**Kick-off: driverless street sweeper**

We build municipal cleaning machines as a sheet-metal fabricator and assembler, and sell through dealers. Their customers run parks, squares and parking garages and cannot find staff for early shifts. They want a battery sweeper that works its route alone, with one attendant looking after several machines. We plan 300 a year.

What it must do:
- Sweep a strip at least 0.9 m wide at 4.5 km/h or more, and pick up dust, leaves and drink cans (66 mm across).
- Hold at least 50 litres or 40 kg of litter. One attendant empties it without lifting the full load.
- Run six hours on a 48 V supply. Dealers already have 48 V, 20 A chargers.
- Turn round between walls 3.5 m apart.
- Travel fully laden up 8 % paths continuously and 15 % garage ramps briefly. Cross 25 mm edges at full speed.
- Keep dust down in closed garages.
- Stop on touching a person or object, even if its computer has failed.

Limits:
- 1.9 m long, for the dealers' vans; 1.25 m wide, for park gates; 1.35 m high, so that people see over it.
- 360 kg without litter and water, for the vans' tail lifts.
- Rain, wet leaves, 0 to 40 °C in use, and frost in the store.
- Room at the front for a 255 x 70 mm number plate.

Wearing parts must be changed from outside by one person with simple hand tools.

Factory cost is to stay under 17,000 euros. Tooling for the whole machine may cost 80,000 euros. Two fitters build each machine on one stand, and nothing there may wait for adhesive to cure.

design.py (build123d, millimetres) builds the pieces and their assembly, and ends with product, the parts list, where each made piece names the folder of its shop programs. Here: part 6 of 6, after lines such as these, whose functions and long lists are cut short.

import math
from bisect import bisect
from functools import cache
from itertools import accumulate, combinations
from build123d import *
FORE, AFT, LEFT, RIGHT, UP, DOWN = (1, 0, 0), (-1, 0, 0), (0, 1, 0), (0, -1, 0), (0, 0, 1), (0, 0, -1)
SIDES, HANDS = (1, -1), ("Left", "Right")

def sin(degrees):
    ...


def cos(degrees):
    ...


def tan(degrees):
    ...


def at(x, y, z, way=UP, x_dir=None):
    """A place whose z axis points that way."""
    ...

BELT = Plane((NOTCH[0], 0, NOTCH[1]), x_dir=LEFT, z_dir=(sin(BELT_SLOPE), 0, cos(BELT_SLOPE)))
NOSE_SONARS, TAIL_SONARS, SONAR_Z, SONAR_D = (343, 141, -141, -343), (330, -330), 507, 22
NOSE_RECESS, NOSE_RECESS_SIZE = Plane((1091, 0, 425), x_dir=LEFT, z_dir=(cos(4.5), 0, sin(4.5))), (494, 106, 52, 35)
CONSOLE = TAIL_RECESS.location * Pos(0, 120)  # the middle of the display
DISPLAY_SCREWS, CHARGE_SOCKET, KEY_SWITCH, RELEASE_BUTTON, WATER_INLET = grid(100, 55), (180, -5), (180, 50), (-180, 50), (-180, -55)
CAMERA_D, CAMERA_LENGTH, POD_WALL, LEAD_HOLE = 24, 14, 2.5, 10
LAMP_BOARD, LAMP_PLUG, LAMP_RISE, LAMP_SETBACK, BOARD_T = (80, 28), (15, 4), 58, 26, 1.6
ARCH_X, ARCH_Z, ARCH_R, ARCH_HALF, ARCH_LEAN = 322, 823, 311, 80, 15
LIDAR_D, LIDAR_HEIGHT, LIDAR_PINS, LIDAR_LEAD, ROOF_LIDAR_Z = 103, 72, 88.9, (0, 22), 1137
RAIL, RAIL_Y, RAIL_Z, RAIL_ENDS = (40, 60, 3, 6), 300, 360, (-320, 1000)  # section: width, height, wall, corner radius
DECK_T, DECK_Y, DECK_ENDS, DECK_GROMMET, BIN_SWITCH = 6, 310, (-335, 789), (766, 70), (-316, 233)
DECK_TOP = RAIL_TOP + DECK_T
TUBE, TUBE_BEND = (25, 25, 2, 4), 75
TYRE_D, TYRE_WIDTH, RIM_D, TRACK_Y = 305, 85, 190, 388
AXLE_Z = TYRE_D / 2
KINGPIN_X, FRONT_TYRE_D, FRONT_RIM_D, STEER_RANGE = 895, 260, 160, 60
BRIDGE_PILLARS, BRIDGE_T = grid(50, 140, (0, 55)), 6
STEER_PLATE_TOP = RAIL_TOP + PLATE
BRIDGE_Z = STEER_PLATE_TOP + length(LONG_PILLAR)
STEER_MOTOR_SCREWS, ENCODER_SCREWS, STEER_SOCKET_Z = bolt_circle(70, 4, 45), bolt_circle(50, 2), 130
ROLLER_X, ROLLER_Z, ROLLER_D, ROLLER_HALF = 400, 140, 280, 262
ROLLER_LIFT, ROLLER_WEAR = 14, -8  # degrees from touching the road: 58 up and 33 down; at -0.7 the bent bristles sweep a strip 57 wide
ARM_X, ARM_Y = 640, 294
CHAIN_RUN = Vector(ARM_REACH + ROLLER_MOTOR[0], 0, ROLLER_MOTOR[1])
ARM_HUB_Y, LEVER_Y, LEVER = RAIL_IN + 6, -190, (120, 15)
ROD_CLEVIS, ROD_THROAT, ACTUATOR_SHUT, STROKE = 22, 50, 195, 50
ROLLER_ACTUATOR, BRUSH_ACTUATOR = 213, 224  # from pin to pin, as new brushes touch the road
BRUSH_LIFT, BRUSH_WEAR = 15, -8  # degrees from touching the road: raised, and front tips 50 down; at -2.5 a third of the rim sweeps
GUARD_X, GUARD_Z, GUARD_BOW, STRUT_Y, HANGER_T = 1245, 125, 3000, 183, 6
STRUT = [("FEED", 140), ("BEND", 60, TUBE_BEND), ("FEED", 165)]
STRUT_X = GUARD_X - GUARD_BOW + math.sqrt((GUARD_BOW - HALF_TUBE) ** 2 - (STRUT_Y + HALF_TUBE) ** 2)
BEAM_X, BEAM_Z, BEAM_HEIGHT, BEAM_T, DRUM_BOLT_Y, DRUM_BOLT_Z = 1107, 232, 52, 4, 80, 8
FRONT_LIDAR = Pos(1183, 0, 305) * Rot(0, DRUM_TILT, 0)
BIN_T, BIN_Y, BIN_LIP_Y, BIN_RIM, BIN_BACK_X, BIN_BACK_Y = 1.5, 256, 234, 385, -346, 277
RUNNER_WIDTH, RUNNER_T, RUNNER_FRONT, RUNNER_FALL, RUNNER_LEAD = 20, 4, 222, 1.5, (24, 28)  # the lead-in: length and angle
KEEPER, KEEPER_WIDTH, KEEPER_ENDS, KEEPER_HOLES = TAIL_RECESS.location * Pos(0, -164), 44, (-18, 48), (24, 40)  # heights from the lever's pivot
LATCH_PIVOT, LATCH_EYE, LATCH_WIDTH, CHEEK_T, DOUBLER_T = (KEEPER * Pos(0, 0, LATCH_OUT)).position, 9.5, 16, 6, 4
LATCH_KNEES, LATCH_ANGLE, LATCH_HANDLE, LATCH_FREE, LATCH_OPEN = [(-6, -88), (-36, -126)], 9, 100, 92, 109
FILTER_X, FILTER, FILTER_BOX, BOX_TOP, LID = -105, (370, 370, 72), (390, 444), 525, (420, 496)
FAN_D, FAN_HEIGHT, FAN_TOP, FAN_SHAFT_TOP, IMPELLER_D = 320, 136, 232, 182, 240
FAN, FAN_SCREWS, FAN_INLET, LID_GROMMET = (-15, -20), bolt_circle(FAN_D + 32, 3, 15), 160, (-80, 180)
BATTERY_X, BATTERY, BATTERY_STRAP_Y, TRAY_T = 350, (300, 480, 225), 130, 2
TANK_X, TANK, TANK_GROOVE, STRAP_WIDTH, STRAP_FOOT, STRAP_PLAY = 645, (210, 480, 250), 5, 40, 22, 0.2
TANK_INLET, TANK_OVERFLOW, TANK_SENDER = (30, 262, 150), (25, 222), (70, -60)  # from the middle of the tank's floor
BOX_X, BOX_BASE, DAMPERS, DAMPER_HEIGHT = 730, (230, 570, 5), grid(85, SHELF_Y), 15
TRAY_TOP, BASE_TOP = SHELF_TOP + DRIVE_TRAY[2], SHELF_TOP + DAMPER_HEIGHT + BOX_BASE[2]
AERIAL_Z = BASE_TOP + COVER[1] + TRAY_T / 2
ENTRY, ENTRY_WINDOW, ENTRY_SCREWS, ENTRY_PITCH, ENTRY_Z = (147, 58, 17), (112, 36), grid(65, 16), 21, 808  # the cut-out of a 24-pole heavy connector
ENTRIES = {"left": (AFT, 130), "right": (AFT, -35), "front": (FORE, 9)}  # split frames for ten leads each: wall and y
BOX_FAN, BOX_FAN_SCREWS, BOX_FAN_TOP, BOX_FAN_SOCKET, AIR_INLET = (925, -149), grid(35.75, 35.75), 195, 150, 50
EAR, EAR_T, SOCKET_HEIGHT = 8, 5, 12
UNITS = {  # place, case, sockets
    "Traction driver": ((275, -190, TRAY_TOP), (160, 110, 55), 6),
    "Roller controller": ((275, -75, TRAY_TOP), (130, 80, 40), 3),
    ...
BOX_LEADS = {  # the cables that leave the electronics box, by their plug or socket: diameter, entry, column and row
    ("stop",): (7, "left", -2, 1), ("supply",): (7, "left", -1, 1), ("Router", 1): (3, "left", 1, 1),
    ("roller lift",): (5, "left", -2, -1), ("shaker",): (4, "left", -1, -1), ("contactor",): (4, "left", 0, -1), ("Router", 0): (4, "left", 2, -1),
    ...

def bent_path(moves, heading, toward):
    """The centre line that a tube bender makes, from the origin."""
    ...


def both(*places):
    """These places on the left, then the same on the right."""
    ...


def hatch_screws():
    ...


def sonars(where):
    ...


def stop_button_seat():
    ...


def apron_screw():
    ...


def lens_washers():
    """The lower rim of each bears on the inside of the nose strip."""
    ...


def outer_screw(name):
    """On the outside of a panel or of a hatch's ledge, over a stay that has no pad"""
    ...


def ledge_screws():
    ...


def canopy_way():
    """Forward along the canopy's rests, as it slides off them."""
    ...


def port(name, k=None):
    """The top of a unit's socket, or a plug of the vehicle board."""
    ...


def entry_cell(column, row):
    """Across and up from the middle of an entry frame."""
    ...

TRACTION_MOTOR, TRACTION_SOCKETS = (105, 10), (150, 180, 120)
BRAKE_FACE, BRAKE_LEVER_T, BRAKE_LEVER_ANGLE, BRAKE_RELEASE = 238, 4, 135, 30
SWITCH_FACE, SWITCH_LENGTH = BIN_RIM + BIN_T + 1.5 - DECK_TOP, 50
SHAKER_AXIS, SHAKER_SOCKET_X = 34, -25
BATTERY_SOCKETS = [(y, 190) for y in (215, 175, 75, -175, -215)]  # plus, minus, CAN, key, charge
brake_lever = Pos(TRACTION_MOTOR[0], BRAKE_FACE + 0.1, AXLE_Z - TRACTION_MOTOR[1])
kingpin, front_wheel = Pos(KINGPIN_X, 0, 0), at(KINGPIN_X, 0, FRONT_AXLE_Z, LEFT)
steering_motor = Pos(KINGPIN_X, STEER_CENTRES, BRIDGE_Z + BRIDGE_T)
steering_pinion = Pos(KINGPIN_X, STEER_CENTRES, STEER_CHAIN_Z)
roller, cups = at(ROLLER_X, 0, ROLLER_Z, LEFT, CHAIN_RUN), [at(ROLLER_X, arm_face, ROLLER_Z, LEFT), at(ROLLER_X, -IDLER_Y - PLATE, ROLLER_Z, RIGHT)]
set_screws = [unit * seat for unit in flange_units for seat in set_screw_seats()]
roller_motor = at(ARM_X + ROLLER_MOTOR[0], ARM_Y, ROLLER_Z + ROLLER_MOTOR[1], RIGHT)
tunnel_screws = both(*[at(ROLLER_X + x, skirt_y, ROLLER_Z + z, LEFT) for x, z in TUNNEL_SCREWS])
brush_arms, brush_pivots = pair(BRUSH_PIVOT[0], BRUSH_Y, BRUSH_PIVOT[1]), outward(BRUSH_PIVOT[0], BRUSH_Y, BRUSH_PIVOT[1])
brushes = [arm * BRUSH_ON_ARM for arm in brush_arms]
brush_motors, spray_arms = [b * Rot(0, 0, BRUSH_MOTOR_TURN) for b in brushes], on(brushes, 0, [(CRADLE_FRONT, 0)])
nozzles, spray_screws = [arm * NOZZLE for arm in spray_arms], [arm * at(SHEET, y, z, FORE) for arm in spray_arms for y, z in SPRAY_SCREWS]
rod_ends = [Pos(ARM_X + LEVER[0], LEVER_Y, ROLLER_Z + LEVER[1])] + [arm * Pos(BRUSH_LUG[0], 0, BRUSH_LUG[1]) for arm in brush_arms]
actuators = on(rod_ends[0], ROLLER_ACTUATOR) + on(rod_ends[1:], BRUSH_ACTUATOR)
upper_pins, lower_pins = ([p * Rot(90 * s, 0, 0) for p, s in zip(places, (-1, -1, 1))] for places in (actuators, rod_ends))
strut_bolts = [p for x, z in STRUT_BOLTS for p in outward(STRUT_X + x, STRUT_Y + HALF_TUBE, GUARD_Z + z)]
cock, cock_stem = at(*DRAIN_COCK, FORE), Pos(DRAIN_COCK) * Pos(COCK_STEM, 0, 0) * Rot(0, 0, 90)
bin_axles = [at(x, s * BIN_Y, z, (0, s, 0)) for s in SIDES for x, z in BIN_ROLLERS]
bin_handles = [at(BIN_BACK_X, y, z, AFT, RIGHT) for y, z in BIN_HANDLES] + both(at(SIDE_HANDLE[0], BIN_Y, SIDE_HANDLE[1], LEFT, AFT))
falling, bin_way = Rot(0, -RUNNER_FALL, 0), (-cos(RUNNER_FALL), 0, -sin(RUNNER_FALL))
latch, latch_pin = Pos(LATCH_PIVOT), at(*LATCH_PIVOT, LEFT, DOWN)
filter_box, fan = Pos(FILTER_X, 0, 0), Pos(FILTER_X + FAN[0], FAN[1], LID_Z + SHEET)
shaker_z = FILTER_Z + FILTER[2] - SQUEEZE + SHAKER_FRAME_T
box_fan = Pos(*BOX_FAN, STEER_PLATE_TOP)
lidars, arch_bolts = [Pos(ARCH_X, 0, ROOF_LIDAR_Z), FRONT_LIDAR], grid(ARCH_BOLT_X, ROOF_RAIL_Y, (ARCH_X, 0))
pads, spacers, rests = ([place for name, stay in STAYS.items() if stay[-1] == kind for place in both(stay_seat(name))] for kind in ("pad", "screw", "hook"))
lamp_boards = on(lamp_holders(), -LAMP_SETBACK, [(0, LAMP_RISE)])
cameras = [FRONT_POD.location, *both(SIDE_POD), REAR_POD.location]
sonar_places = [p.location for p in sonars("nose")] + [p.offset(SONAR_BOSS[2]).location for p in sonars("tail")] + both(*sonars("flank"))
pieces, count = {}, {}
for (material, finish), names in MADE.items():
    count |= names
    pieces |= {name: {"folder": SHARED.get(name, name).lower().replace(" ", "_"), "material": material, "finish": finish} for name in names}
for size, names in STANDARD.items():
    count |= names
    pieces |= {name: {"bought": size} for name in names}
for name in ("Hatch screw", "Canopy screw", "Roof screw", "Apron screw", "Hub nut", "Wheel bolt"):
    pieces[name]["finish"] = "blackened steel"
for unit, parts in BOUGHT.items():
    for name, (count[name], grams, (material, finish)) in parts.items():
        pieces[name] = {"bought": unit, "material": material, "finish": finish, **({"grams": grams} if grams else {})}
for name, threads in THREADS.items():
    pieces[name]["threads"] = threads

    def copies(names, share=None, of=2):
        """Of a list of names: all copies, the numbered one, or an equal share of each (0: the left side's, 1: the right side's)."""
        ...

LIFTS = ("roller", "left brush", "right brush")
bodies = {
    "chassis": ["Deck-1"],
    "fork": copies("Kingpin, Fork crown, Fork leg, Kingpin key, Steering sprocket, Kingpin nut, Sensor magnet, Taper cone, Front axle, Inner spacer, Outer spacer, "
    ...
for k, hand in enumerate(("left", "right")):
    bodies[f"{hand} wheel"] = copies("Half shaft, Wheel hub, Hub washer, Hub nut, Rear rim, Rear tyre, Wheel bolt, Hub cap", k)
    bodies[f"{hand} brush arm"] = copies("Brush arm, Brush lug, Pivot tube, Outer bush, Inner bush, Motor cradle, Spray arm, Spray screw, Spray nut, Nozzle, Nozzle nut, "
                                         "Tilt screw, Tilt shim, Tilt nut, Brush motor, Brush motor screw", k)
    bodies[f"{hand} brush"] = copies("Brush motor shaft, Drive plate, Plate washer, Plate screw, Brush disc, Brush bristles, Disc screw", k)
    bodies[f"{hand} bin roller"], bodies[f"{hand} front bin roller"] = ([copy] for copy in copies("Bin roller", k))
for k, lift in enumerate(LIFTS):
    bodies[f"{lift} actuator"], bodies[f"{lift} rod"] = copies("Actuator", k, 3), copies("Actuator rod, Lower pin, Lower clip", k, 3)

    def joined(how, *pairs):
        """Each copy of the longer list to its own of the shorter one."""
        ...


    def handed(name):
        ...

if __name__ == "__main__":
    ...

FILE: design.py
    joins = [
        *joined("weld", ("Frame rail", "Deck"), ("Cross member", "Frame rail-1"), ("Cross member", "Frame rail-2"), ("Cross member-1", "Deck"), ("Axle post", "Frame rail"),
                ("Axle foot", "Axle post"), ("Pivot plate", "Frame rail"), ("Pivot pin", "Pivot plate"), ("Lift bracket", "Cross member-2, Frame rail"),
                ("Frame rail, Cross member-2, Cross member-3, Stop post, Nose bracket, Cheek stay", "Steering plate"), ("Frame rail", "Tunnel rear"), ("Frame rail", "Tunnel front"),
                ("Bin runner", "Frame rail"), ("Glide hanger", "Frame rail"), ("Exhaust stub", "Deck"), ("Tunnel cheek", "Tunnel rear"), ("Tunnel cheek", "Tunnel front"),
                ("Guard hanger", "Cross member-3"), ("Guard hanger, Cock tab", "Front beam"),
                ("Tunnel rear, Tunnel front, Keeper bracket, Waist stay, Filter side, Filter end, Battery tray", "Deck"), ("Filter end", "Filter side-1"), ("Filter end", "Filter side-2"),
                ("Hoop foot", "Hoop"), ("Shelf rail, Roof rail, Shoulder stay", "Hoop-1"), ("Shelf rail, Roof rail, Belt stay", "Hoop-2"),
                ("Roof stay", "Roof rail"), ("Canopy rest", "Roof rail"), ("Rear roof stay", "Roof rail"), ("Canopy stay", "Shelf rail"), ("Kingpin, Fork leg", "Fork crown"),
                ("Tail stay", "Shelf rail"), ("Button stay", "Roof rail"), ("Shelf sleeve", "Shelf rail, Shelf rail"), ("Roof sleeve", "Roof rail"), ("Strut sleeve", "Guard strut, Guard strut"),
                ("Clamp sleeve", "Filter clamp"), ("Stay nut", "Belt stay, Waist stay, Rear roof stay, Canopy stay"), ("Shroud rib", "Roller shroud"),
                ("Arm hub, Shroud hub", "Drive arm, Idler lever, Lift lever, Shroud lever"), ("Latch doubler, Tail hoop", "Bin back"),
                ("Bin handle", "Bin back, Bin back, " + handed("bin side")), ("Rear cable wall, Front cable wall", "Electronics base"), ("Air stub", "Front cable wall"),
                ("Bin brace", "Left bin side"), ("Bin brace", "Right bin side"), ("Bin ramp", handed("bin side")),
                ("Brush lug", "Brush arm"), ("Pivot tube", "Brush arm"), ("Guard strut", "Guard bar"),
                ("Drum back, Drum lid, Drum shelf", "Drum wall"), ("Lidar seat, Arch nut", "Arch liner"), (handed("bin side") + ", Bin back", "Bin floor"),
                (handed("bin side") + ", Latch cheek", "Bin back"), ("Bin axle", handed("bin side"))),
        *joined("press", ("Taper cup, Kingpin seal", "Kingpin housing"), ("Taper cone-1, Kingpin key", "Kingpin"), ("Outer ring-1, Outer ring-2", "Front rim"),
                ("Roller outer ring", "Bearing cup"), ("Driver key", "Roller driver"), ("Idler dowel", "Idler lever"), ("Outer bush", "Pivot tube"), ("Inner bush", "Pivot tube"),
                ("Pillar grommet", "Arch pillar"), ("Latch grip, Crank pin", "Latch lever"), ("Hub cap", "Hub nut"), ("Canopy buffer", "Canopy rest"), ("Apron insert", "Tail strip"),
                ("Hatch insert", handed("hatch frame")), ("Tunnel nut", ", ".join(["Tunnel front, Tunnel rear"] * 4)), ("Nose nut", "Nose bracket"), ("Arch insert", "Lidar arch"),
                ("Flap nut", "Tunnel rear"), ("Inlet nut", "Tunnel front"), ("Skirt nut", "Tunnel side, Brush door"), ("Tilt nut", "Motor cradle"), ("Spray nut", "Motor cradle"),
                ("Lid nut", "Filter side"), ("Fan nut", "Filter lid")),
        *joined("glue", ("Sensor magnet", "Kingpin"), ("Safety edge", "Guard bar"), ("Mouth seal", "Tunnel rear"), ("Rim seal", "Deck"), ("Lid gasket", "Filter lid"),
                ("Filter gasket", "Deck"), ("Cable sleeve", "Guard bar"), ("Aerial", "Electronics cover"), ("Stay spacer", "Belt stay, Waist stay, Rear roof stay, Canopy stay"),
                (handed("hatch frame"), handed("side panel")), (handed("belt strip"), handed("side panel")),
                (handed("trim band"), handed("belt strip")), (handed("band seal"), handed("trim band")), (handed("shoulder seal"), handed("side panel")),
                ("Nose strip", "Nose"), ("Lens stud", "Light strip, Light strip, " + handed("corner lens")), ("Weather strip", "Light strip"), (handed("corner seal"), handed("corner lens")),
                ("Rear panel, Rear apron, Tail seal", "Tail strip"), ("Roof, Roof seal", "Roof strip"),
                (handed("tail lens") + ", Tail band, Rear pod, Lamp holder-6, Lamp holder-7", "Rear panel"),
                ("Bond pad", ", ".join([handed("side panel")] * 2 + ["Roof, Roof, Rear panel, Rear panel, Roof, Roof"])),
                ("Canopy hook", "Canopy"), ("Seam seal", "Roof"),
                (", ".join(copies("Lamp holder")[:5] + copies("Sonar")[:4]), "Nose"), (handed("sonar boss"), "Rear apron"), ("Sonar-5, Sonar-6", handed("sonar boss")),
                (", ".join(copies("Sonar")[6:]), handed("side panel")),
                ("White lamp board, Amber lamp board", "Lamp holder"), ("Front pod", "Canopy"), (handed("pod"), "Roof"),
                ("Camera", "Front pod, Left pod, Right pod, Rear pod")),
        *joined("clamp", ("Hose clip, Fan, Exhaust stub", "Exhaust hose"), ("Air clip, Box fan, Air stub", "Air hose")),
    ]

    # ============================================================ Axes and drives

    def axis_of(place, sign=1):
        return list(Plane(place).z_dir * sign)

    def joint(name, parent, place, axis, moves=None, kind="hinge", **more):
        return {"name": name, "type": kind, "on": parent, "moves": moves or name, "at": list(place.position), "axis": list(axis), **more}

    def drive(name, by, rated, peak, speed, brake=False):
        return {"joint": name, "by": by, "rated": rated, "peak": peak, "speed": speed, "brake": brake}

    RPM = 6  # degrees a second
    bin_out = RUNNER_FRONT - RAIL_ENDS[0] + 60
    joints = [
        joint("steering", "chassis", kingpin * Pos(0, 0, RAIL_Z), UP, "fork", range=[-STEER_RANGE, STEER_RANGE]),
        joint("steering pinion", "chassis", steering_pinion, UP),
        joint("front wheel", "fork", front_wheel, LEFT),
        joint("roller lift", "chassis", Pos(ARM_X, 0, ROLLER_Z), LEFT, "roller arm", range=[ROLLER_WEAR, ROLLER_LIFT]),
        joint("roller", "roller arm", roller, RIGHT),
        joint("roller pinion", "roller arm", roller_motor, RIGHT),
        joint("fan", "chassis", fan, DOWN),
        joint("shaker", "chassis", Pos(FILTER_X, 0, shaker_z + SHAKER_AXIS), LEFT),
        joint("bin", "chassis", Pos(0, 0, BIN_RIM), bin_way, kind="slide", range=[0, bin_out], comes_out=True, after={"latch": LATCH_FREE}),
        joint("latch", "bin", latch, LEFT, range=[0, LATCH_OPEN], holds_by="hand"),
        joint("box fan", "chassis", box_fan, DOWN),
        joint("brake release", "chassis", brake_lever, LEFT, range=[0, BRAKE_RELEASE], after={"latch": LATCH_FREE, "bin": bin_out}, holds_by=["Brake lever-1", "Transaxle-1"]),
        joint("drain cock", "chassis", cock_stem, UP, holds_by=["Cock handle-1", "Drain cock-1"]),
    ]
    drives = [
        drive("steering", copies("Steering motor, Steering motor shaft"), 80, 160, 10 * RPM),  # the driver halves the motor's speed
        drive("roller", copies("Roller motor, Roller motor shaft"), 16, 32, 256 * RPM),  # 205 rpm with a new brush, rising with its wear
        drive("fan", copies("Fan, Impeller"), 0.95, 1.9, 3000 * RPM),
        drive("shaker", copies("Shaker motor, Shaker weight"), 0.09, 0.2, 3000 * RPM),
        drive("box fan", copies("Box fan, Box impeller"), 0.008, 0.016, 6000 * RPM),
    ]
    for k, (hand, s) in enumerate(zip(("left", "right"), SIDES)):
        joints += [joint(f"{hand} wheel", "chassis", Pos(0, s * TRACK_Y, AXLE_Z), LEFT),
                   joint(f"{hand} brush lift", "chassis", brush_arms[k], RIGHT, f"{hand} brush arm", range=[BRUSH_WEAR, BRUSH_LIFT]),
                   joint(f"{hand} brush", f"{hand} brush arm", brushes[k], axis_of(brushes[k], -s)),
                   joint(f"{hand} bin roller", "bin", bin_axles[2 * k], LEFT),
                   joint(f"{hand} front bin roller", "bin", bin_axles[2 * k + 1], LEFT)]
        # 5.4 km/h; laden it climbs 10 % for good and 20 % at 1.7 times the rated torque. In a turn the controller keeps to 0.25 g, half of what tips it.
        # One motor and one brake serve both wheels through the differential, which locks with the brake; each wheel is given half
        drives += [drive(f"{hand} wheel", ["Transaxle-1", *copies("Half shaft", k)], 37, 102, 94 * RPM, brake=True),
                   drive(f"{hand} brush", copies("Brush motor, Brush motor shaft", k), 5.5, 12, 100 * RPM)]
    for k, (lift, drawn, lever_arm) in enumerate(zip(LIFTS, (ROLLER_ACTUATOR, BRUSH_ACTUATOR, BRUSH_ACTUATOR), (LEVER[0], 100, 100))):
        joints += [joint(f"{lift} actuator", "chassis", actuators[k], LEFT),
                   joint(f"{lift} rod", f"{lift} actuator", rod_ends[k], DOWN, kind="slide", range=[ACTUATOR_SHUT - drawn, ACTUATOR_SHUT + STROKE - drawn])]
        drives.append(drive(f"{lift} lift", copies("Actuator, Actuator rod", k, 3), 0.75 * lever_arm, 0.9 * lever_arm, 10, brake=True))

    # ============================================================ Order of assembly

    def put(names, way=UP, travel=60, share=None, of=2):
        """One step for each name, all from the same side; names joined by + go in together."""
        return [{"put": copies(name.replace(" + ", ", "), share, of), "from": list(way), "travel": travel} for name in names.split(", ")]

    def from_sides(names, travel=60, sign=1):
        return [step for k, s in enumerate(SIDES) for step in put(names, (0, s * sign, 0), travel, k)]

    def each_along(name, places, numbers=None, travel=30, sign=1):
        """Each copy along its own axis."""
        return [{"put": [f"{name}-{k}"], "from": axis_of(places[k - 1], sign), "travel": travel} for k in numbers or range(1, len(places) + 1)]

    def group(name, way, travel, *steps, first=None, **more):
        move = {"path": [list(first), list(Vector(way) * travel)]} if first else {"from": list(way), "travel": travel}
        return [{"group": name, "steps": sum(steps, [])}, {"put": [f"@{name}"], **move, **more}]

    def brush_steps(k):
        out, inward, up, down = (0, SIDES[k], 0), (0, -SIDES[k], 0), axis_of(brushes[k]), axis_of(brushes[k], -1)
        ahead = Plane(brushes[k]).x_dir
        return [*group(f"brush arm {k + 1}", out, 300, put("Brush arm, Brush lug", share=k), put("Pivot tube, Outer bush", out, 120, k), put("Inner bush", inward, share=k),
                       group(f"brush drive {k + 1}", down, 150, put("Motor cradle", share=k), put("Tilt nut", RIGHT, 20, 2 * k, 4), put("Tilt nut", LEFT, 20, 2 * k + 1, 4),
                             put("Spray nut", -ahead, 20, k), put("Brush motor + Brush motor shaft", up, 120, k), put("Brush motor screw, Drive plate, Plate washer, Plate screw", down, share=k),
                             put("Spray arm, Spray screw", ahead, 30, k), each_along("Nozzle", nozzles, [k + 1]), each_along("Nozzle nut", nozzles, [k + 1], sign=-1)),
                       put("Tilt shim", FORE, 120, k), put("Tilt screw", LEFT, 20, 2 * k, 4), put("Tilt screw", RIGHT, 20, 2 * k + 1, 4)),
                *put("Pivot washer, Pivot bolt", out, share=k)]

    def skirt_steps(k):
        return put(("Tunnel side", "Brush door")[k]) + put("Skirt nut", (0, -SIDES[k], 0), 20, k) + put("Skirt, Skirt strip, Skirt screw", (0, SIDES[k], 0), 30, k)

    def pin_steps(k):
        return [*put("Head washer, Upper pin, Lower pin", axis_of(upper_pins[k]), 65, k, 3), *put("Clip washer", axis_of(upper_pins[k], -1), 15, k, 3),
                *put("Upper clip, Lower clip", AFT, 15, k, 3)]

    def side_steps(k):
        hand, inward, n = HANDS[k], (0, -SIDES[k], 0), len(hatch_screws())
        return group(f"side {k + 1}", (0, SIDES[k], 0), 500, put(f"{hand} hatch frame"), each_along("Hatch insert", both(*hatch_screws()), range(k * n + 1, k * n + n + 1), sign=-1),
                     put(f"{hand} side panel", (0, SIDES[k], 0), 200), put(f"{hand} belt strip", inward, 200), each_along("Bond pad", pads, (k + 1, k + 3), sign=-1),
                     each_along("Sonar", sonar_places, (7 + 2 * k, 8 + 2 * k)), put(f"{hand} trim band", (0, SIDES[k], 0)), put(f"{hand} band seal, {hand} shoulder seal", inward))

    def pad_steps(*numbers):
        return each_along("Pad washer", pads, numbers, 15, -1) + each_along("Pad screw", pads, numbers, 15, -1)

    def lamp_steps(numbers):
        names = copies("White lamp board, Amber lamp board")
        return [step for k in numbers for step in group(f"lamp {k}", axis_of(lamp_boards[k - 1], -1), 30, put(f"Lamp holder-{k}, {names[k - 1]}", axis_of(lamp_boards[k - 1])))]

    def lens_steps(lens, seal, way, numbers):
        studs, washers, nuts = (each_along(f"Lens {name}", lens_washers(), numbers, 20, -1) for name in ("stud", "washer", "nut"))
        return group(lens.lower(), way, 60, put(f"{lens}, {seal}", -Vector(way)), studs) + washers + nuts

    def unit_steps(z):
        return [step for k, (name, unit) in enumerate(UNITS.items()) if unit[0][2] == z for step in put(f"{name}-1, Unit screw", UP, 120, k, len(UNITS))]

    drum_up, drum_down, belt_up = axis_of(FRONT_LIDAR), axis_of(FRONT_LIDAR, -1), BELT.z_dir
    order = sum([
        # The base frame is welded and coated.
        put("Deck"), put("Frame rail, Cross member", DOWN), put("Steering plate, Keeper bracket, Filter side, Filter end, Exhaust stub, Battery tray, Nose bracket, Waist stay, Cheek stay", UP, 200),
        put("Bin runner, Glide hanger, Axle post, Axle foot, Pivot plate, Lift bracket-1, Stop post, Tunnel front, Tunnel rear, Guard hanger", DOWN, 400),
        each_along("Tunnel nut", tunnel_screws, sign=-1), put("Flap nut", FORE, 30), put("Inlet nut", AFT, 30), put("Tunnel cheek", DOWN), put("Lid nut", DOWN, 20), put("Nose nut", -NOSE_RECESS.z_dir, 20),
        each_along("Stay nut", spacers, (3, 4), 10, -1), put("Front beam, Cock tab", FORE), put("Lift bracket-2, Lift bracket-3"), from_sides("Pivot pin"), put("Rim seal, Mouth seal", AFT, 600), put("Filter gasket", DOWN),
        put("Deck grommet, Bin switch"), from_sides("Frame glide, Frame glide screw", sign=-1), from_sides("Frame glide nut", 20),
        # Steering
        group("kingpin housing", DOWN, 150, put("Kingpin housing, Taper cup-2"), put("Taper cup-1 + Taper cone-1, Kingpin seal", DOWN)), put("Housing screw"),
        group("fork", DOWN, 200, put("Fork crown, Kingpin"), put("Fork leg", DOWN), put("Sensor magnet"),
              group("front wheel", DOWN, 200, put("Front rim + Front tyre"), put("Inner ring-1 + Outer ring-1", LEFT), put("Inner spacer, Inner ring-2 + Outer ring-2, Front axle", RIGHT, 120),
                    from_sides("Outer spacer")), from_sides("Fork bolt")),
        put("Taper cone-2"), put("Kingpin key", FORE, 15), put("Steering sprocket, Kingpin nut, Bridge pillar"),
        group("steering drive", UP, 100, put("Steering bridge, Steering motor + Steering motor shaft, Angle sensor, Sensor screw"),
              put("Steering motor screw, Steering pinion, Pinion washer, Pinion screw, Chain shoe-1, Shoe washer-1, Shoe bolt-1", DOWN, 75), put("Shoe nut-1")),
        put("Bridge screw", UP, 80), [{"put": ["Steering chain-1"], "in_place": "wound"}], put("Steering guard, Steering guard screw", UP, 250),
        # Traction
        put("Transaxle + Half shaft + Brake lever", DOWN, 200), put("Axle bolt"), put("Axle nut", DOWN), from_sides("Wheel hub, Hub washer, Hub nut, Rear rim + Rear tyre, Wheel bolt, Hub cap", 120),
        # Roller
        put("Inlet flap, Inlet strip, Inlet screw", FORE, 30), from_sides("Flange unit + Unit ring", sign=-1), from_sides("Flange bolt"), from_sides("Flange nut", 30, -1),
        put("Actuator-1 + Actuator rod-1", DOWN, 400), group("lever", DOWN, 150, put("Lift lever, Arm hub-3", LEFT)),
        group("shroud", DOWN, 300, put("Roller shroud, Shroud rib", FORE), from_sides("Shroud lever, Shroud hub", 45, -1), from_sides("Shroud washer, Shroud bolt")),
        put("Torque shaft", LEFT, 700), each_along("Set screw", set_screws, travel=10), group("tunnel side", LEFT, 50, skirt_steps(0)), put("Tunnel screw", LEFT, 30), put("Door peg", RIGHT, 30),
        group("drive arm", LEFT, 300, put("Drive arm, Arm hub-1", LEFT), put("Roller motor + Roller motor shaft", RIGHT),
              group("drive cup", LEFT, 60, put("Bearing cup-1, Roller inner ring-1 + Roller outer ring-1", RIGHT)), put("Cup screw", LEFT, share=0),
              put("Roller motor screw, Roller pinion, End washer-2, End bolt-2, Chain shoe-2", LEFT), put("Slot washer, Shoe bolt-2", RIGHT, 75), put("Shoe washer-2, Shoe nut-2", LEFT)),
        put("Roller driver", RIGHT, 120), put("Driver key", CHAIN_RUN.normalized(), 10), put("Roller sprocket, End washer-1, End bolt-1", LEFT),
        [{"put": ["Roller chain-1"], "in_place": "wound"}], group("idler lever", RIGHT, 80, put("Idler lever, Arm hub-2, Idler dowel", RIGHT)),
        put("Cross bolt", FORE), put("Cross nut", AFT, 20), put("Roller core + Roller bristles", RIGHT, 600),
        group("brush door", RIGHT, 80, skirt_steps(1), put("Roller idler", LEFT, 120), put("Idler arm", RIGHT),
              group("idler cup", RIGHT, 60, put("Bearing cup-2, Roller inner ring-2 + Roller outer ring-2", LEFT)), put("Cup screw", RIGHT, share=1), put("End washer-3, End bolt-3", RIGHT)),
        put("Door knob, Idler knob", RIGHT, 30),
        put("Flap, Flap strip, Flap screw", AFT, 30), put("Guard pillar, Chain guard, Guard screw", LEFT, 80),
        # Side brushes, lifts and guard bar
        brush_steps(0), brush_steps(1), *[put("Actuator + Actuator rod", UP, 300, k, 3) for k in (1, 2)], *map(pin_steps, range(len(LIFTS))),
        group("guard", DOWN, 200, put("Guard bar, Guard strut", AFT), put("Strut sleeve", LEFT, 30), put("Cable sleeve, Safety edge", FORE, 200)),
        each_along("Strut bolt", strut_bolts, travel=50), each_along("Strut nut", strut_bolts, sign=-1),
        put("Brush disc + Brush bristles, Disc screw", axis_of(brushes[0], -1)),
        # Shaker, fan, battery and tank
        put("Shaker mount, Shaker sleeve, Shaker frame, Mount screw, Shaker motor + Shaker weight, Shaker screw, Lid spacer", UP, 200),
        group("lid", UP, 60, put("Filter lid, Fan nut, Lid gasket", DOWN), put("Lid grommet, Fan + Impeller, Fan screw"),
              group("exhaust", RIGHT, 60, put("Exhaust hose"), put("Hose clip-1", LEFT), put("Hose clip-2", DOWN))),
        put("Lid screw, Battery, Battery strap, Tank, Tank strap, Strap screw", UP, 300),
        unit_steps(STEER_PLATE_TOP), put("Box fan + Box impeller + Air cartridge, Box fan screw", UP, 200), put("Drain cock + Cock handle", FORE, 30), put("Cock nut", AFT, 25),
        # Upper frame and electrics
        group("upper frame", UP, 600, put("Hoop foot, Hoop, Roof rail"), put("Shelf rail", FORE, 1200), put("Shoulder stay, Belt stay", FORE),
              put("Roof stay, Canopy rest, Tail stay, Button stay, Rear roof stay, Canopy stay, Shelf sleeve, Roof sleeve"), each_along("Stay nut", spacers, (1, 2, 5, 6, 7, 8), 10, -1)),
        put("Foot screw", UP, 30), group("drives", LEFT, 700, put("Drive tray"), unit_steps(TRAY_TOP), first=(0, 0, 10)), put("Tray bolt, Damper"), put("Tray nut, Damper bolt", DOWN, 35),
        group("electronics", UP, 400, put("Electronics base, Rear cable wall, Front cable wall"), put("Air stub", FORE), put("Standoff, Vehicle board, Board screw", UP, 160), unit_steps(BASE_TOP),
              *[put(f"Entry frame-{k + 1} + {name.title()} grommets", UP, 100) + put("Entry screw", way, 20, k, len(ENTRIES)) for k, (name, (way, _)) in enumerate(ENTRIES.items())],
              group("air hose", FORE, 60, put("Air hose"), put("Air clip-1", AFT), put("Air clip-2", DOWN))),
        # The harness is laid into the entry frames and plugged in while the box is open.
        put("Base screw, Electronics cover, Cover screw, Aerial", UP, 160),
        # Shell: all bonding is done on the bench, and each group goes on and comes off by its screws.
        group("tail", AFT, 300, put("Tail strip, Rear panel, Rear apron", AFT, 200), put("Tail seal", FORE), put(handed("tail lens") + ", Tail band, Rear pod, Camera-4", AFT),
              put("Display plate, Display + Screen, Charge socket, Key switch, Release button, Water inlet", axis_of(CONSOLE)), put("Display screw, Panel nut", axis_of(CONSOLE, -1)),
              each_along("Bond pad", pads, (7, 8), sign=-1), *[put(f"{hand} sonar boss", p.z_dir) for hand, p in zip(HANDS, sonars("tail"))], each_along("Sonar", sonar_places, (5, 6)),
              each_along("Apron insert", both(apron_screw()), sign=-1), each_along("Apron screw", both(apron_screw())), lamp_steps((6, 7))),
        pad_steps(7, 8), put("Keeper post, Keeper, Keeper screw", axis_of(KEEPER)), each_along("Stay spacer", spacers), each_along("Canopy buffer", rests),
        side_steps(0), side_steps(1), each_along("Ledge screw", both(*ledge_screws())), pad_steps(1, 2, 3, 4),
        group("nose", FORE, 300, put("Nose"), put("Nose strip", AFT, 200), each_along("Sonar", sonar_places, range(1, 5)),
              lens_steps("Light strip", "Weather strip", FORE, range(1, 5)), lens_steps("Left corner lens", "Left corner seal", (1, 1, 0.3), (5, 6)),
              lens_steps("Right corner lens", "Right corner seal", (1, -1, 0.3), (7, 8)), lamp_steps(range(1, 6))),
        put("Number plate, Nose washer, Nose screw", NOSE_RECESS.z_dir),
        group("roof", UP, 300, put("Roof"), put("Roof strip, Roof seal", -belt_up), put("Left pod, Camera-2", LEFT), put("Right pod, Camera-3", RIGHT), put("Stop button", stop_button_seat().z_dir),
              put("Stop button nut", -stop_button_seat().z_dir), each_along("Bond pad", pads, (5, 6, 9, 10), sign=-1), put("Seam seal", DOWN), put("Pillar grommet, Lead grommet")),
        pad_steps(5, 6, 9, 10), put("Rear roof", UP, 200), each_along("Roof screw", both(outer_screw("Rear roof stay"))), put("Arch pillar"),
        group("lidar arch", UP, 60, put("Arch liner, Arch nut, Lidar seat, Lidar-1 + Lidar window-1"), put("Lidar screw-1", DOWN), put("Seat grommet", LEFT, 20),
              group("arch shell", UP, 250, put("Lidar arch, Arch insert", DOWN)), put("Arch screw", DOWN)),
        [{"put": copies("Arch bolt", k), "path": [[0, 0, -140], [0, s * 93, 0], [700, 0, 0]]} for k, s in enumerate(SIDES)],
        group("canopy", belt_up, 300, put("Canopy"), put("Front pod, Camera-1", FORE), put("Canopy hook", DOWN), first=list(canopy_way() * 20)),
        each_along("Canopy screw", both(outer_screw("Canopy stay"))),
        *[put(f"{hand} upper hatch, {hand} lower hatch", (0, s, 0)) for hand, s in zip(HANDS, SIDES)], each_along("Hatch screw", both(*hatch_screws())),
        # Filter, front lidar and bin
        put("Filter", DOWN, 80), group("filter clamp", DOWN, 40, put("Filter clamp, Clamp sleeve")), put("Star knob", DOWN, 40),
        group("drum", FORE, 200, put("Drum wall, Drum shelf, Drum lid", drum_up), put("Drum back", AFT), put("Lidar-2 + Lidar window-2", drum_up), put("Lidar screw-2", drum_down, 100)),
        put("Drum bolt, Beam grommet", AFT, 30), put("Drum nut", FORE, 20),
        group("bin", bin_way, 650, put("Bin floor"), put("Left bin side", LEFT), put("Bin brace, Right bin side", RIGHT, 600), put("Bin back, Latch cheek, Tail hoop", AFT),
              each_along("Bin handle", bin_handles), put("Latch doubler", FORE), from_sides("Bin ramp, Bin axle, Bin roller, Roller washer, Roller screw, Bin glide, Bin glide screw"),
              from_sides("Bin glide nut", 20, -1)),
        group("latch", AFT, 60, put("Latch lever"), put("Crank pin", LEFT), put("Latch grip", (-sin(LATCH_ANGLE), 0, -cos(LATCH_ANGLE)), 100),
              turn={"at": list(LATCH_PIVOT), "axis": list(LEFT), "angle": LATCH_FREE}), put("Latch pin", LEFT, 45), put("Latch clip", UP, 10),
    ], [])

    # ============================================================ Harness

    def cable(d, *route, finish="black rubber"):
        """Straight runs with rounded corners. A name in the route is the body that holds what follows; "slack" corners hang free."""
        corners, body = [], "chassis"
        for item in route:
            if isinstance(item, str):
                body = item
            else:
                corners += [(body, Vector(p)) for p in (item if isinstance(item, list) else [item])]
        ways = [(b - a).normalized() for (_, a), (_, b) in zip(corners, corners[1:])]
        through = [(*corners[0], ways[0])]
        for (body, p), a, b in zip(corners[1:], ways, ways[1:]):
            reach = 3.4 * d * tan(a.get_angle(b) / 2)
            through += [(body, p - a * reach, a), (body, p + b * reach, b)] * (body != "slack" and reach > 0.2)
        return {"d": d, "finish": finish, "through": [[body, list(p), list(way)] for body, p, way in (*through, (*corners[-1], ways[-1]))]}

    def lead(place, *points):
        """Points of a place, or heights on its axis."""
        return [(place * Pos(p if isinstance(p, tuple) else (0, 0, p))).position for p in points]

    def rise(start, z):
        return [start, (start.X, start.Y, z)]

    def jumper(d, a, b, z, finish="black rubber"):
        return cable(d, rise(a, z), rise(b, z)[::-1], finish=finish)

    def past_box(plug, x, z=None):
        """A point in line with a lead's grommet."""
        _, entry, *cell = BOX_LEADS[plug if isinstance(plug, tuple) else (plug,)]
        across, up = entry_cell(*cell)
        return Vector(x, ENTRIES[entry][1] + across, z or ENTRY_Z + up)

    def from_box(plug, *route, further=0):
        """Up from a plug in the electronics box, level through its grommet, and on."""
        plug = plug if isinstance(plug, tuple) else (plug,)
        d, way = BOX_LEADS[plug][0], ENTRIES[BOX_LEADS[plug][1]][0]
        inside, outside = past_box(plug, BOX_X + 76 * way[0]), past_box(plug, REAR_MOUTH if way == AFT else FRONT_MOUTH + further)
        return cable(d, rise(port(*plug), inside.Z), inside, outside, *route)

    def box_jumper(plug, *unit):
        return from_box(plug, rise(port(*unit), past_box(plug, 0).Z)[::-1])

    def battery_lead(k, x):
        y, z = BATTERY_SOCKETS[k][0], BATTERY_SOCKETS[k][1] + DECK_TOP + TRAY_T
        return [(x, y, z), (BATTERY_X - BATTERY[0] / 2 - SOCKET_HEIGHT, y, z)]

    def traction_lead(start, k, x, z):
        y, low = TRACTION_SOCKETS[k], AXLE_Z - TRACTION_MOTOR[1]
        return [*rise(start, z), (x, LOOM_Y, z), (x, LOOM_Y, low), (x, y, low), (TRACTION_MOTOR[0] + 54 + SOCKET_HEIGHT, y, low)]

    def lamp_lead(k):
        x, y = LAMP_PLUG
        return lead(lamp_boards[k], (x, -18, -25), (x, -18, 12), (x, y, 12), (x, y, BOARD_T))

    def sonar_lead(k):
        return lead(sonar_places[k], -41 - 24 * (k in (4, 5)), -28)

    def actuator_lead(k):
        return lead(actuators[k], (-40, 0, 14), (-40, 0, -4))

    REAR_MOUTH, FRONT_MOUTH, LOOM_Y, UNDER_BOX, POWER, WATER = 592, 862, 340, 675, "#d96a1e rubber", "#3d7fc4 rubber"
    grommet_x, grommet_y = DECK_GROMMET
    strut = bent_path(STRUT, AFT, UP)
    in_strut = [Vector(STRUT_X, STRUT_Y, GUARD_Z) + strut @ t + Vector(LEFT).cross(strut % t) * aside for t, aside in ((1, 8.7), (0.75, 8.7), (0.54, 6), (0.47, 6), (0.4, 6))]

    # The cables are bundled and tied to the frame; their ties, plugs and tees are not drawn
    # Rails. Each lead ends in a keyed plug. The battery's path is laid in single cores; every other supply cable has both poles.
    #   48 V, 80 A, in 25 mm2 for 125 C (11 across, 5 W a metre at 80 A): plus by way of the main breaker and two contactors in series, minus straight
    #     to the fuse block. Its outputs: traction 2 x 6 mm2 fused at 40 A, roller 2 x 2.5 at 20 A, the others 2 x 1.5 at 15 A, all slow for the peaks.
    #     The charging socket and the key switch go to the battery's own protection, which cuts the whole supply while the key is off.
    #     The frame is insulated from both poles. The battery's 5.4 kWh last 6 hours at a mean 830 W: fan 300, brushes 290, traction 120, the rest 120.
    #   48 V, 15 A, in 2.5 mm2: the breaker's fused branch, ahead of the contactors, and the fuse block's negative bus to both converters.
    #   24 V, 10 A: lift converter to the vehicle board, whose fused 2 A branch feeds lamps, sonars, bin switch and 3.3 V. 24 V, 3 A: to the safety relay.
    #   24 V RUN, 8 A: from the board's 24 V through the safety relay; it feeds the lifts and, each by a fuse of its own, shaker, pump and the contactors' enable.
    #   12 V, 10 A, 3 A and 2 A: logic converter to computer, router and box fan; the computer feeds lidars, cameras and display.
    # Stop circuit. Both contacts of the stop button and the safety edge go to the safety relay, which also watches the contactors' mirror contacts.
    #   Without the computer, its four contacts open the two coils, RUN and the brake's lead, so that the spring brake falls in even while the motor feeds back.
    #   Near an obstacle the machine creeps at 0.15 m/s, from which it stops in 11 of the edge's 19 mm. To back off, a fresh enable from the board, or the release button,
    #   has the relay mute the edge for 3 s; the mute falls as soon as the traction driver signals forward travel or more than creep. The stop button is never muted.
    #   With a flat battery the brake's hand lever frees the wheels.
    # Loads, each with the driver or input whose cable is listed below.
    #   Traction motor, 50 A peak, and its brake and encoder: traction driver (60 A; its brake output by way of the safety relay), three cables down the left side.
    #   Roller motor, 25 A peak, with Hall sensors: roller controller (30 A), through the deck's grommet.
    #   Fan motor, 13 A peak: fan driver (15 A). Steering servo, 12 A peak, its encoder and the angle sensor: steering driver (15 A).
    #   Brush motors, 5 A peak each: brush driver (2 x 8 A), one cable down each side.
    #   Lifts, 2.9 A peak each: the board's three bridges. Shaker, pump, the contactors' enable and lamps: its low-side switches.
    #   Tank level, bin switch and RUN: its inputs. Drivers, battery, sonars and computer: its CAN bus.
    cables = [
        cable(11, rise(port("Main breaker", 0), 850), (135, BATTERY_SOCKETS[0][0], 850), battery_lead(0, 135), finish=POWER),
        cable(11, rise(port("Fuse block", 7), 895), (135, BATTERY_SOCKETS[1][0], 895), battery_lead(1, 135)),
        cable(9, lead(CONSOLE * Pos(*CHARGE_SOCKET), -28, -90), (150, BATTERY_SOCKETS[4][0], 700), battery_lead(4, 150), finish=POWER),
        cable(4, lead(CONSOLE * Pos(*KEY_SWITCH), -34, -90), (150, BATTERY_SOCKETS[3][0], 700), battery_lead(3, 150)),
        jumper(11, port("Main breaker", 2), port("Contactor", 0), 820, finish=POWER),
        jumper(11, port("Contactor", 2), port("Second contactor", 0), 836, finish=POWER),
        jumper(11, port("Second contactor", 2), port("Fuse block", 0), 820, finish=POWER),
        jumper(4, port("Main breaker", 1), port("Lift converter", 0), 860, finish=POWER),
        jumper(4, port("Fuse block", 6), port("Lift converter", 4), 790),
        jumper(6, port("Lift converter", 1), port("Logic converter", 0), 780, finish=POWER),
        *[jumper(d, port("Fuse block", k + 1), port(name, -1), 810 - 9 * k, finish=POWER) for k, (name, d) in enumerate(zip(UNITS, (14, 10, 8, 8, 8)))],
        box_jumper("supply", "Lift converter", 2),
        box_jumper(("Computer", 0), "Logic converter", 1),
        box_jumper(("Router", 0), "Logic converter", 2),
        cable(4, rise(port("Logic converter", 3), 770), (REAR_MOUTH, BOX_FAN[1], 770), (REAR_MOUTH, BOX_FAN[1], UNDER_BOX),
              lead(box_fan, (-90, 0, UNDER_BOX - STEER_PLATE_TOP), (-90, 0, BOX_FAN_SOCKET), (-40 - SOCKET_HEIGHT, 0, BOX_FAN_SOCKET))),
        # Stop circuit
        jumper(4, port("Lift converter", 3), port("Safety relay", 5), 872),
        cable(6, rise(port("Safety relay", 2), 822), lead(stop_button_seat().location, -140, -48)),
        cable(3, rise(port("Safety relay", 8), 800), (570, 262, 800), (876, 262, 800), (1024, 244, 450), (1024, 244, 318), (915, 244, 335), (925, STRUT_Y, 343), in_strut,
              (STRUT_X - 20, STRUT_Y, GUARD_Z), (STRUT_X + TUBE[0] + 1, STRUT_Y, GUARD_Z)),
        jumper(6, port("Safety relay", 4), port("Contactor", 1), 795),
        jumper(6, port("Safety relay", 3), port("Second contactor", 1), 852),
        box_jumper("stop", "Safety relay", 6),
        box_jumper("contactor", "Safety relay", 7),
        jumper(4, port("Traction driver", 2), port("Safety relay", 1), 842),
        jumper(4, port("Traction driver", 3), port("Safety relay", 10), 833),
        cable(4, rise(port("Safety relay", 9), 812), (150, 215, 812), lead(CONSOLE * Pos(*RELEASE_BUTTON), -90, -34)),
        cable(4, traction_lead(port("Safety relay", 0), 2, 223, 800)),
        # CAN bus, network and aerial
        box_jumper("drivers", "Brush driver", -2),
        *[jumper(4, port(a, -2), port(b, -2), 778) for a, b in zip(UNITS, list(UNITS)[1:5])],
        cable(4, rise(port("Traction driver", -2), 786), (150, BATTERY_SOCKETS[2][0], 786), battery_lead(2, 150)),
        jumper(4, port("computer"), port("Computer", 9), 802),
        jumper(5, port("Router", 2), port("Computer", 8), 836),
        from_box(("Router", 1), (REAR_MOUTH, 0, AERIAL_Z + 5), (BOX_X - 40, 0, AERIAL_Z + 5)),
        # Motors
        cable(11, traction_lead(port("Traction driver", 0), 0, 211, 825), finish=POWER),
        cable(6, traction_lead(port("Traction driver", 1), 1, 193, 812)),
        cable(8, rise(port("Fan driver", 0), 815), lead(fan, 815 - fan.position.Z, FAN_TOP + SOCKET_HEIGHT), finish=POWER),
        cable(8, rise(port("Steering driver", 0), 872), (REAR_MOUTH, 115, 872), (REAR_MOUTH, 115, UNDER_BOX),
              lead(steering_motor, (0, -95, UNDER_BOX - steering_motor.position.Z), (0, -95, STEER_SOCKET_Z), (0, -42, STEER_SOCKET_Z)), finish=POWER),
        cable(4, rise(port("Steering driver", 1), 864), (REAR_MOUTH, 40, 864), (REAR_MOUTH, 40, UNDER_BOX), lead(kingpin, UNDER_BOX, BRIDGE_Z + BRIDGE_T + 34)),
        cable(9, rise(port("Roller controller", 0), 880), (REAR_MOUTH, grommet_y + 4, 880), (REAR_MOUTH, grommet_y + 4, UNDER_BOX), (grommet_x, grommet_y + 4, UNDER_BOX),
              (grommet_x, grommet_y + 4, 300), "slack", (700, -30, 230), "roller arm", lead(roller_motor, 270, 215 + SOCKET_HEIGHT), finish=POWER),
        *[cable(6, rise(port("Brush driver", k), 796), (570, s * LOOM_Y, 796), (570, s * LOOM_Y, 420), (720, s * LOOM_Y, 420), "slack", (720, s * LOOM_Y, 300),
                f"{LIFTS[k + 1]} arm", lead(brush_motors[k], (-97, -24, 105), (-97, -24, 49)), finish=POWER) for k, s in enumerate(SIDES)],
        from_box("roller lift", past_box("roller lift", REAR_MOUTH, UNDER_BOX + 12), (grommet_x, grommet_y - 6, UNDER_BOX + 12), (grommet_x, grommet_y - 6, 350),
              "slack", (690, -60, 379), "roller actuator", actuator_lead(0)),
        *[from_box(f"{LIFTS[k + 1]} lift", (FRONT_MOUTH, s * 280, 815), (780, s * 310, 740), (780, s * 310, 640),
                "slack", (740, s * 330, 580), f"{LIFTS[k + 1]} actuator", actuator_lead(k + 1)) for k, s in enumerate(SIDES)],
        from_box("shaker", lead(filter_box, (*LID_GROMMET, 803)),
                 lead(filter_box * Pos(0, 0, shaker_z + SHAKER_AXIS), (*LID_GROMMET, 0), (LID_GROMMET[0], 0, 0), (SHAKER_SOCKET_X - SOCKET_HEIGHT, 0, 0))),
        from_box("pump", (FRONT_MOUTH + 14, -60, 720), (FRONT_MOUTH + 2, -225, 640), rise(port("Pump", 2), 600)[::-1], further=14),
        # Sensors, display and lamps
        from_box(("Computer", 1), (882, 235, 815), (1030, 235, 450), (1035, 235, 310), (1040, LIDAR_LEAD[1], 310), (1040, LIDAR_LEAD[1], BEAM_Z + 10),
              lead(FRONT_LIDAR * Pos(*LIDAR_LEAD), -63.6, -8), further=20),

        from_box(("Computer", 2), lead(Pos(ARCH_X, 0, 0), (0, 205, 910), (0, 205, 1047), (0, 150, 1047)), lead(lidars[0], (0, 62, -25.5), (*LIDAR_LEAD, -25.5), (*LIDAR_LEAD, -8))),
        from_box(("Computer", 3), lead(cameras[0], -75, -CAMERA_LENGTH)),
        *[from_box(("Computer", 3 + k), (cameras[k] * Pos(0, -70, -90)).position, lead(cameras[k], -90, -CAMERA_LENGTH)) for k in (1, 2, 3)],
        from_box(("Computer", 7), lead(CONSOLE, (0, 110, -70), -70, -14)),
        from_box("bin switch", [(150, BIN_SWITCH[1], z) for z in (800, 470)], (*BIN_SWITCH, 470), (*BIN_SWITCH, DECK_TOP + SWITCH_FACE + SWITCH_LENGTH)),
        from_box("tank level", past_box("tank level", FRONT_MOUTH, UNDER_BOX), lead(Pos(TANK_X, 0, 0) * Pos(*TANK_SENDER), UNDER_BOX, DECK_TOP + TANK[2] + SOCKET_HEIGHT)),
        from_box("front sonars", (910, 300, 730), (850, 382, 560), sonar_lead(6), further=30),
        from_box("rear sonars", (130, LOOM_Y, 816), (130, LOOM_Y, 440), sonar_lead(7)),
        *[cable(3, sonar_lead(a)[::-1], via, sonar_lead(b)) for a, via, b in (
            (6, [(900, 380, SONAR_Z)], 0), (0, [], 1), (1, [], 2), (2, [], 3), (3, [(900, -380, SONAR_Z)], 8),
            (7, [], 4), (4, [(-320, 235, SONAR_Z), (-320, -235, SONAR_Z)], 5), (5, [], 9))],
        *[from_box("front lamps", (950, 0, 680), lamp_lead(k)) for k in range(5)],
        *[from_box("rear lamps", (-180, 0, 880), lamp_lead(k)) for k in (5, 6)],
        # Water from the tail to the tank, its overflow and drain, and through the pump to the nozzles
        cable(14, lead(CONSOLE * Pos(*WATER_INLET), -28, -60), (-150, 225, 625), (100, TANK_INLET[1], 600), (250, TANK_INLET[1], DECK_TOP + TANK_INLET[2]),
              Vector(TANK_X - SOCKET_HEIGHT, 0, DECK_TOP) + TANK_INLET, finish=WATER),
        cable(12, lead(at(TANK_X + TANK_OVERFLOW[0], -TANK[1] / 2, DECK_TOP + TANK_OVERFLOW[1], RIGHT), SOCKET_HEIGHT, 125, (0, -380, 125)), finish=WATER),
        cable(8, rise(port("Pump", 0), 520), (790, -200, 520), lead(Pos(TANK_X + TANK[0] / 2, -200, DECK_TOP), (45, 0, 30), (SOCKET_HEIGHT, 0, 30)), finish=WATER),
        cable(8, lead(Pos(TANK_X + TANK[0] / 2, -200, DECK_TOP), (SOCKET_HEIGHT, 0, 30), (45, 0, 30)), (800, -275, 415), (1030, -275, 410), (1030, -225, 310),
              lead(cock, (0, 62, -54), -54, -24), finish=WATER),
        *[cable(6, rise(port("Pump", 1), 495), (990, -170, 495), (1000, s * 60 - 170, 440), (1000, s * LOOM_Y, 440), "slack", (950, s * LOOM_Y, 330),
                f"{LIFTS[k + 1]} arm", lead(nozzles[k], (45, 0, 80), 32, 20), finish=WATER) for k, s in enumerate(SIDES)],
    ]

    product = {
        "name": "Autonomous street sweeper",
        "yearly": 300,
        "pieces": pieces,
        "bodies": bodies,
        "joins": joins,
        "joints": joints,
        "loops": [{"between": [f"{lift} rod", f"{lift} arm"], "at": list(pin.position), "axis": list(LEFT)} for lift, pin in zip(LIFTS, rod_ends)],
        "stops": [{"joint": "latch", "at": 0, "between": ["Latch lever-1", "Bin back-1"]}, {"joint": "latch", "at": LATCH_OPEN, "between": ["Latch lever-1", "Keeper screw-1"]}],
        "couples": [{"follows": f"{name.lower()} pinion", "drive": name.lower(), "between": [f"{name} pinion-1", f"{name} sprocket-1"], "belt": f"{name} chain-1"} for name in ("Steering", "Roller")],
        "rolls": {"along": list(FORE), "wheels": [["left wheel", "Rear tyre-1"], ["right wheel", "Rear tyre-2"], ["front wheel", "Front tyre-1"]]},
        "drives": drives,
        "tools": [{"on": "Bin floor-1", "at": [-120, 0, 240], "payload_kg": 40}],
        "carries": [{"on": ["Bin floor-1"], "newtons": 400}, {"on": ["Tank-1"], "newtons": 200}],
        "cables": cables,
        "order": order,
        "show": [
            {"move": {"roller lift": ROLLER_LIFT, "left brush lift": BRUSH_LIFT, "right brush lift": BRUSH_LIFT, "steering": 40}, "seconds": 1.5},
            {"move": {"roller lift": 0, "left brush lift": 0, "right brush lift": 0, "steering": 0}, "seconds": 1.5},
            {"light": True, "move": {"roll": 900, "left brush": 1800, "right brush": 1800, "roller": 3600, "fan": 7200, "box fan": 7200, "shaker": 3600}, "seconds": 3, "steady": True},
        ],
        "spec": {"grams": 320000, "size": [1695, 1130, 1210], "volts": 48, "run_hours": 6},
    }
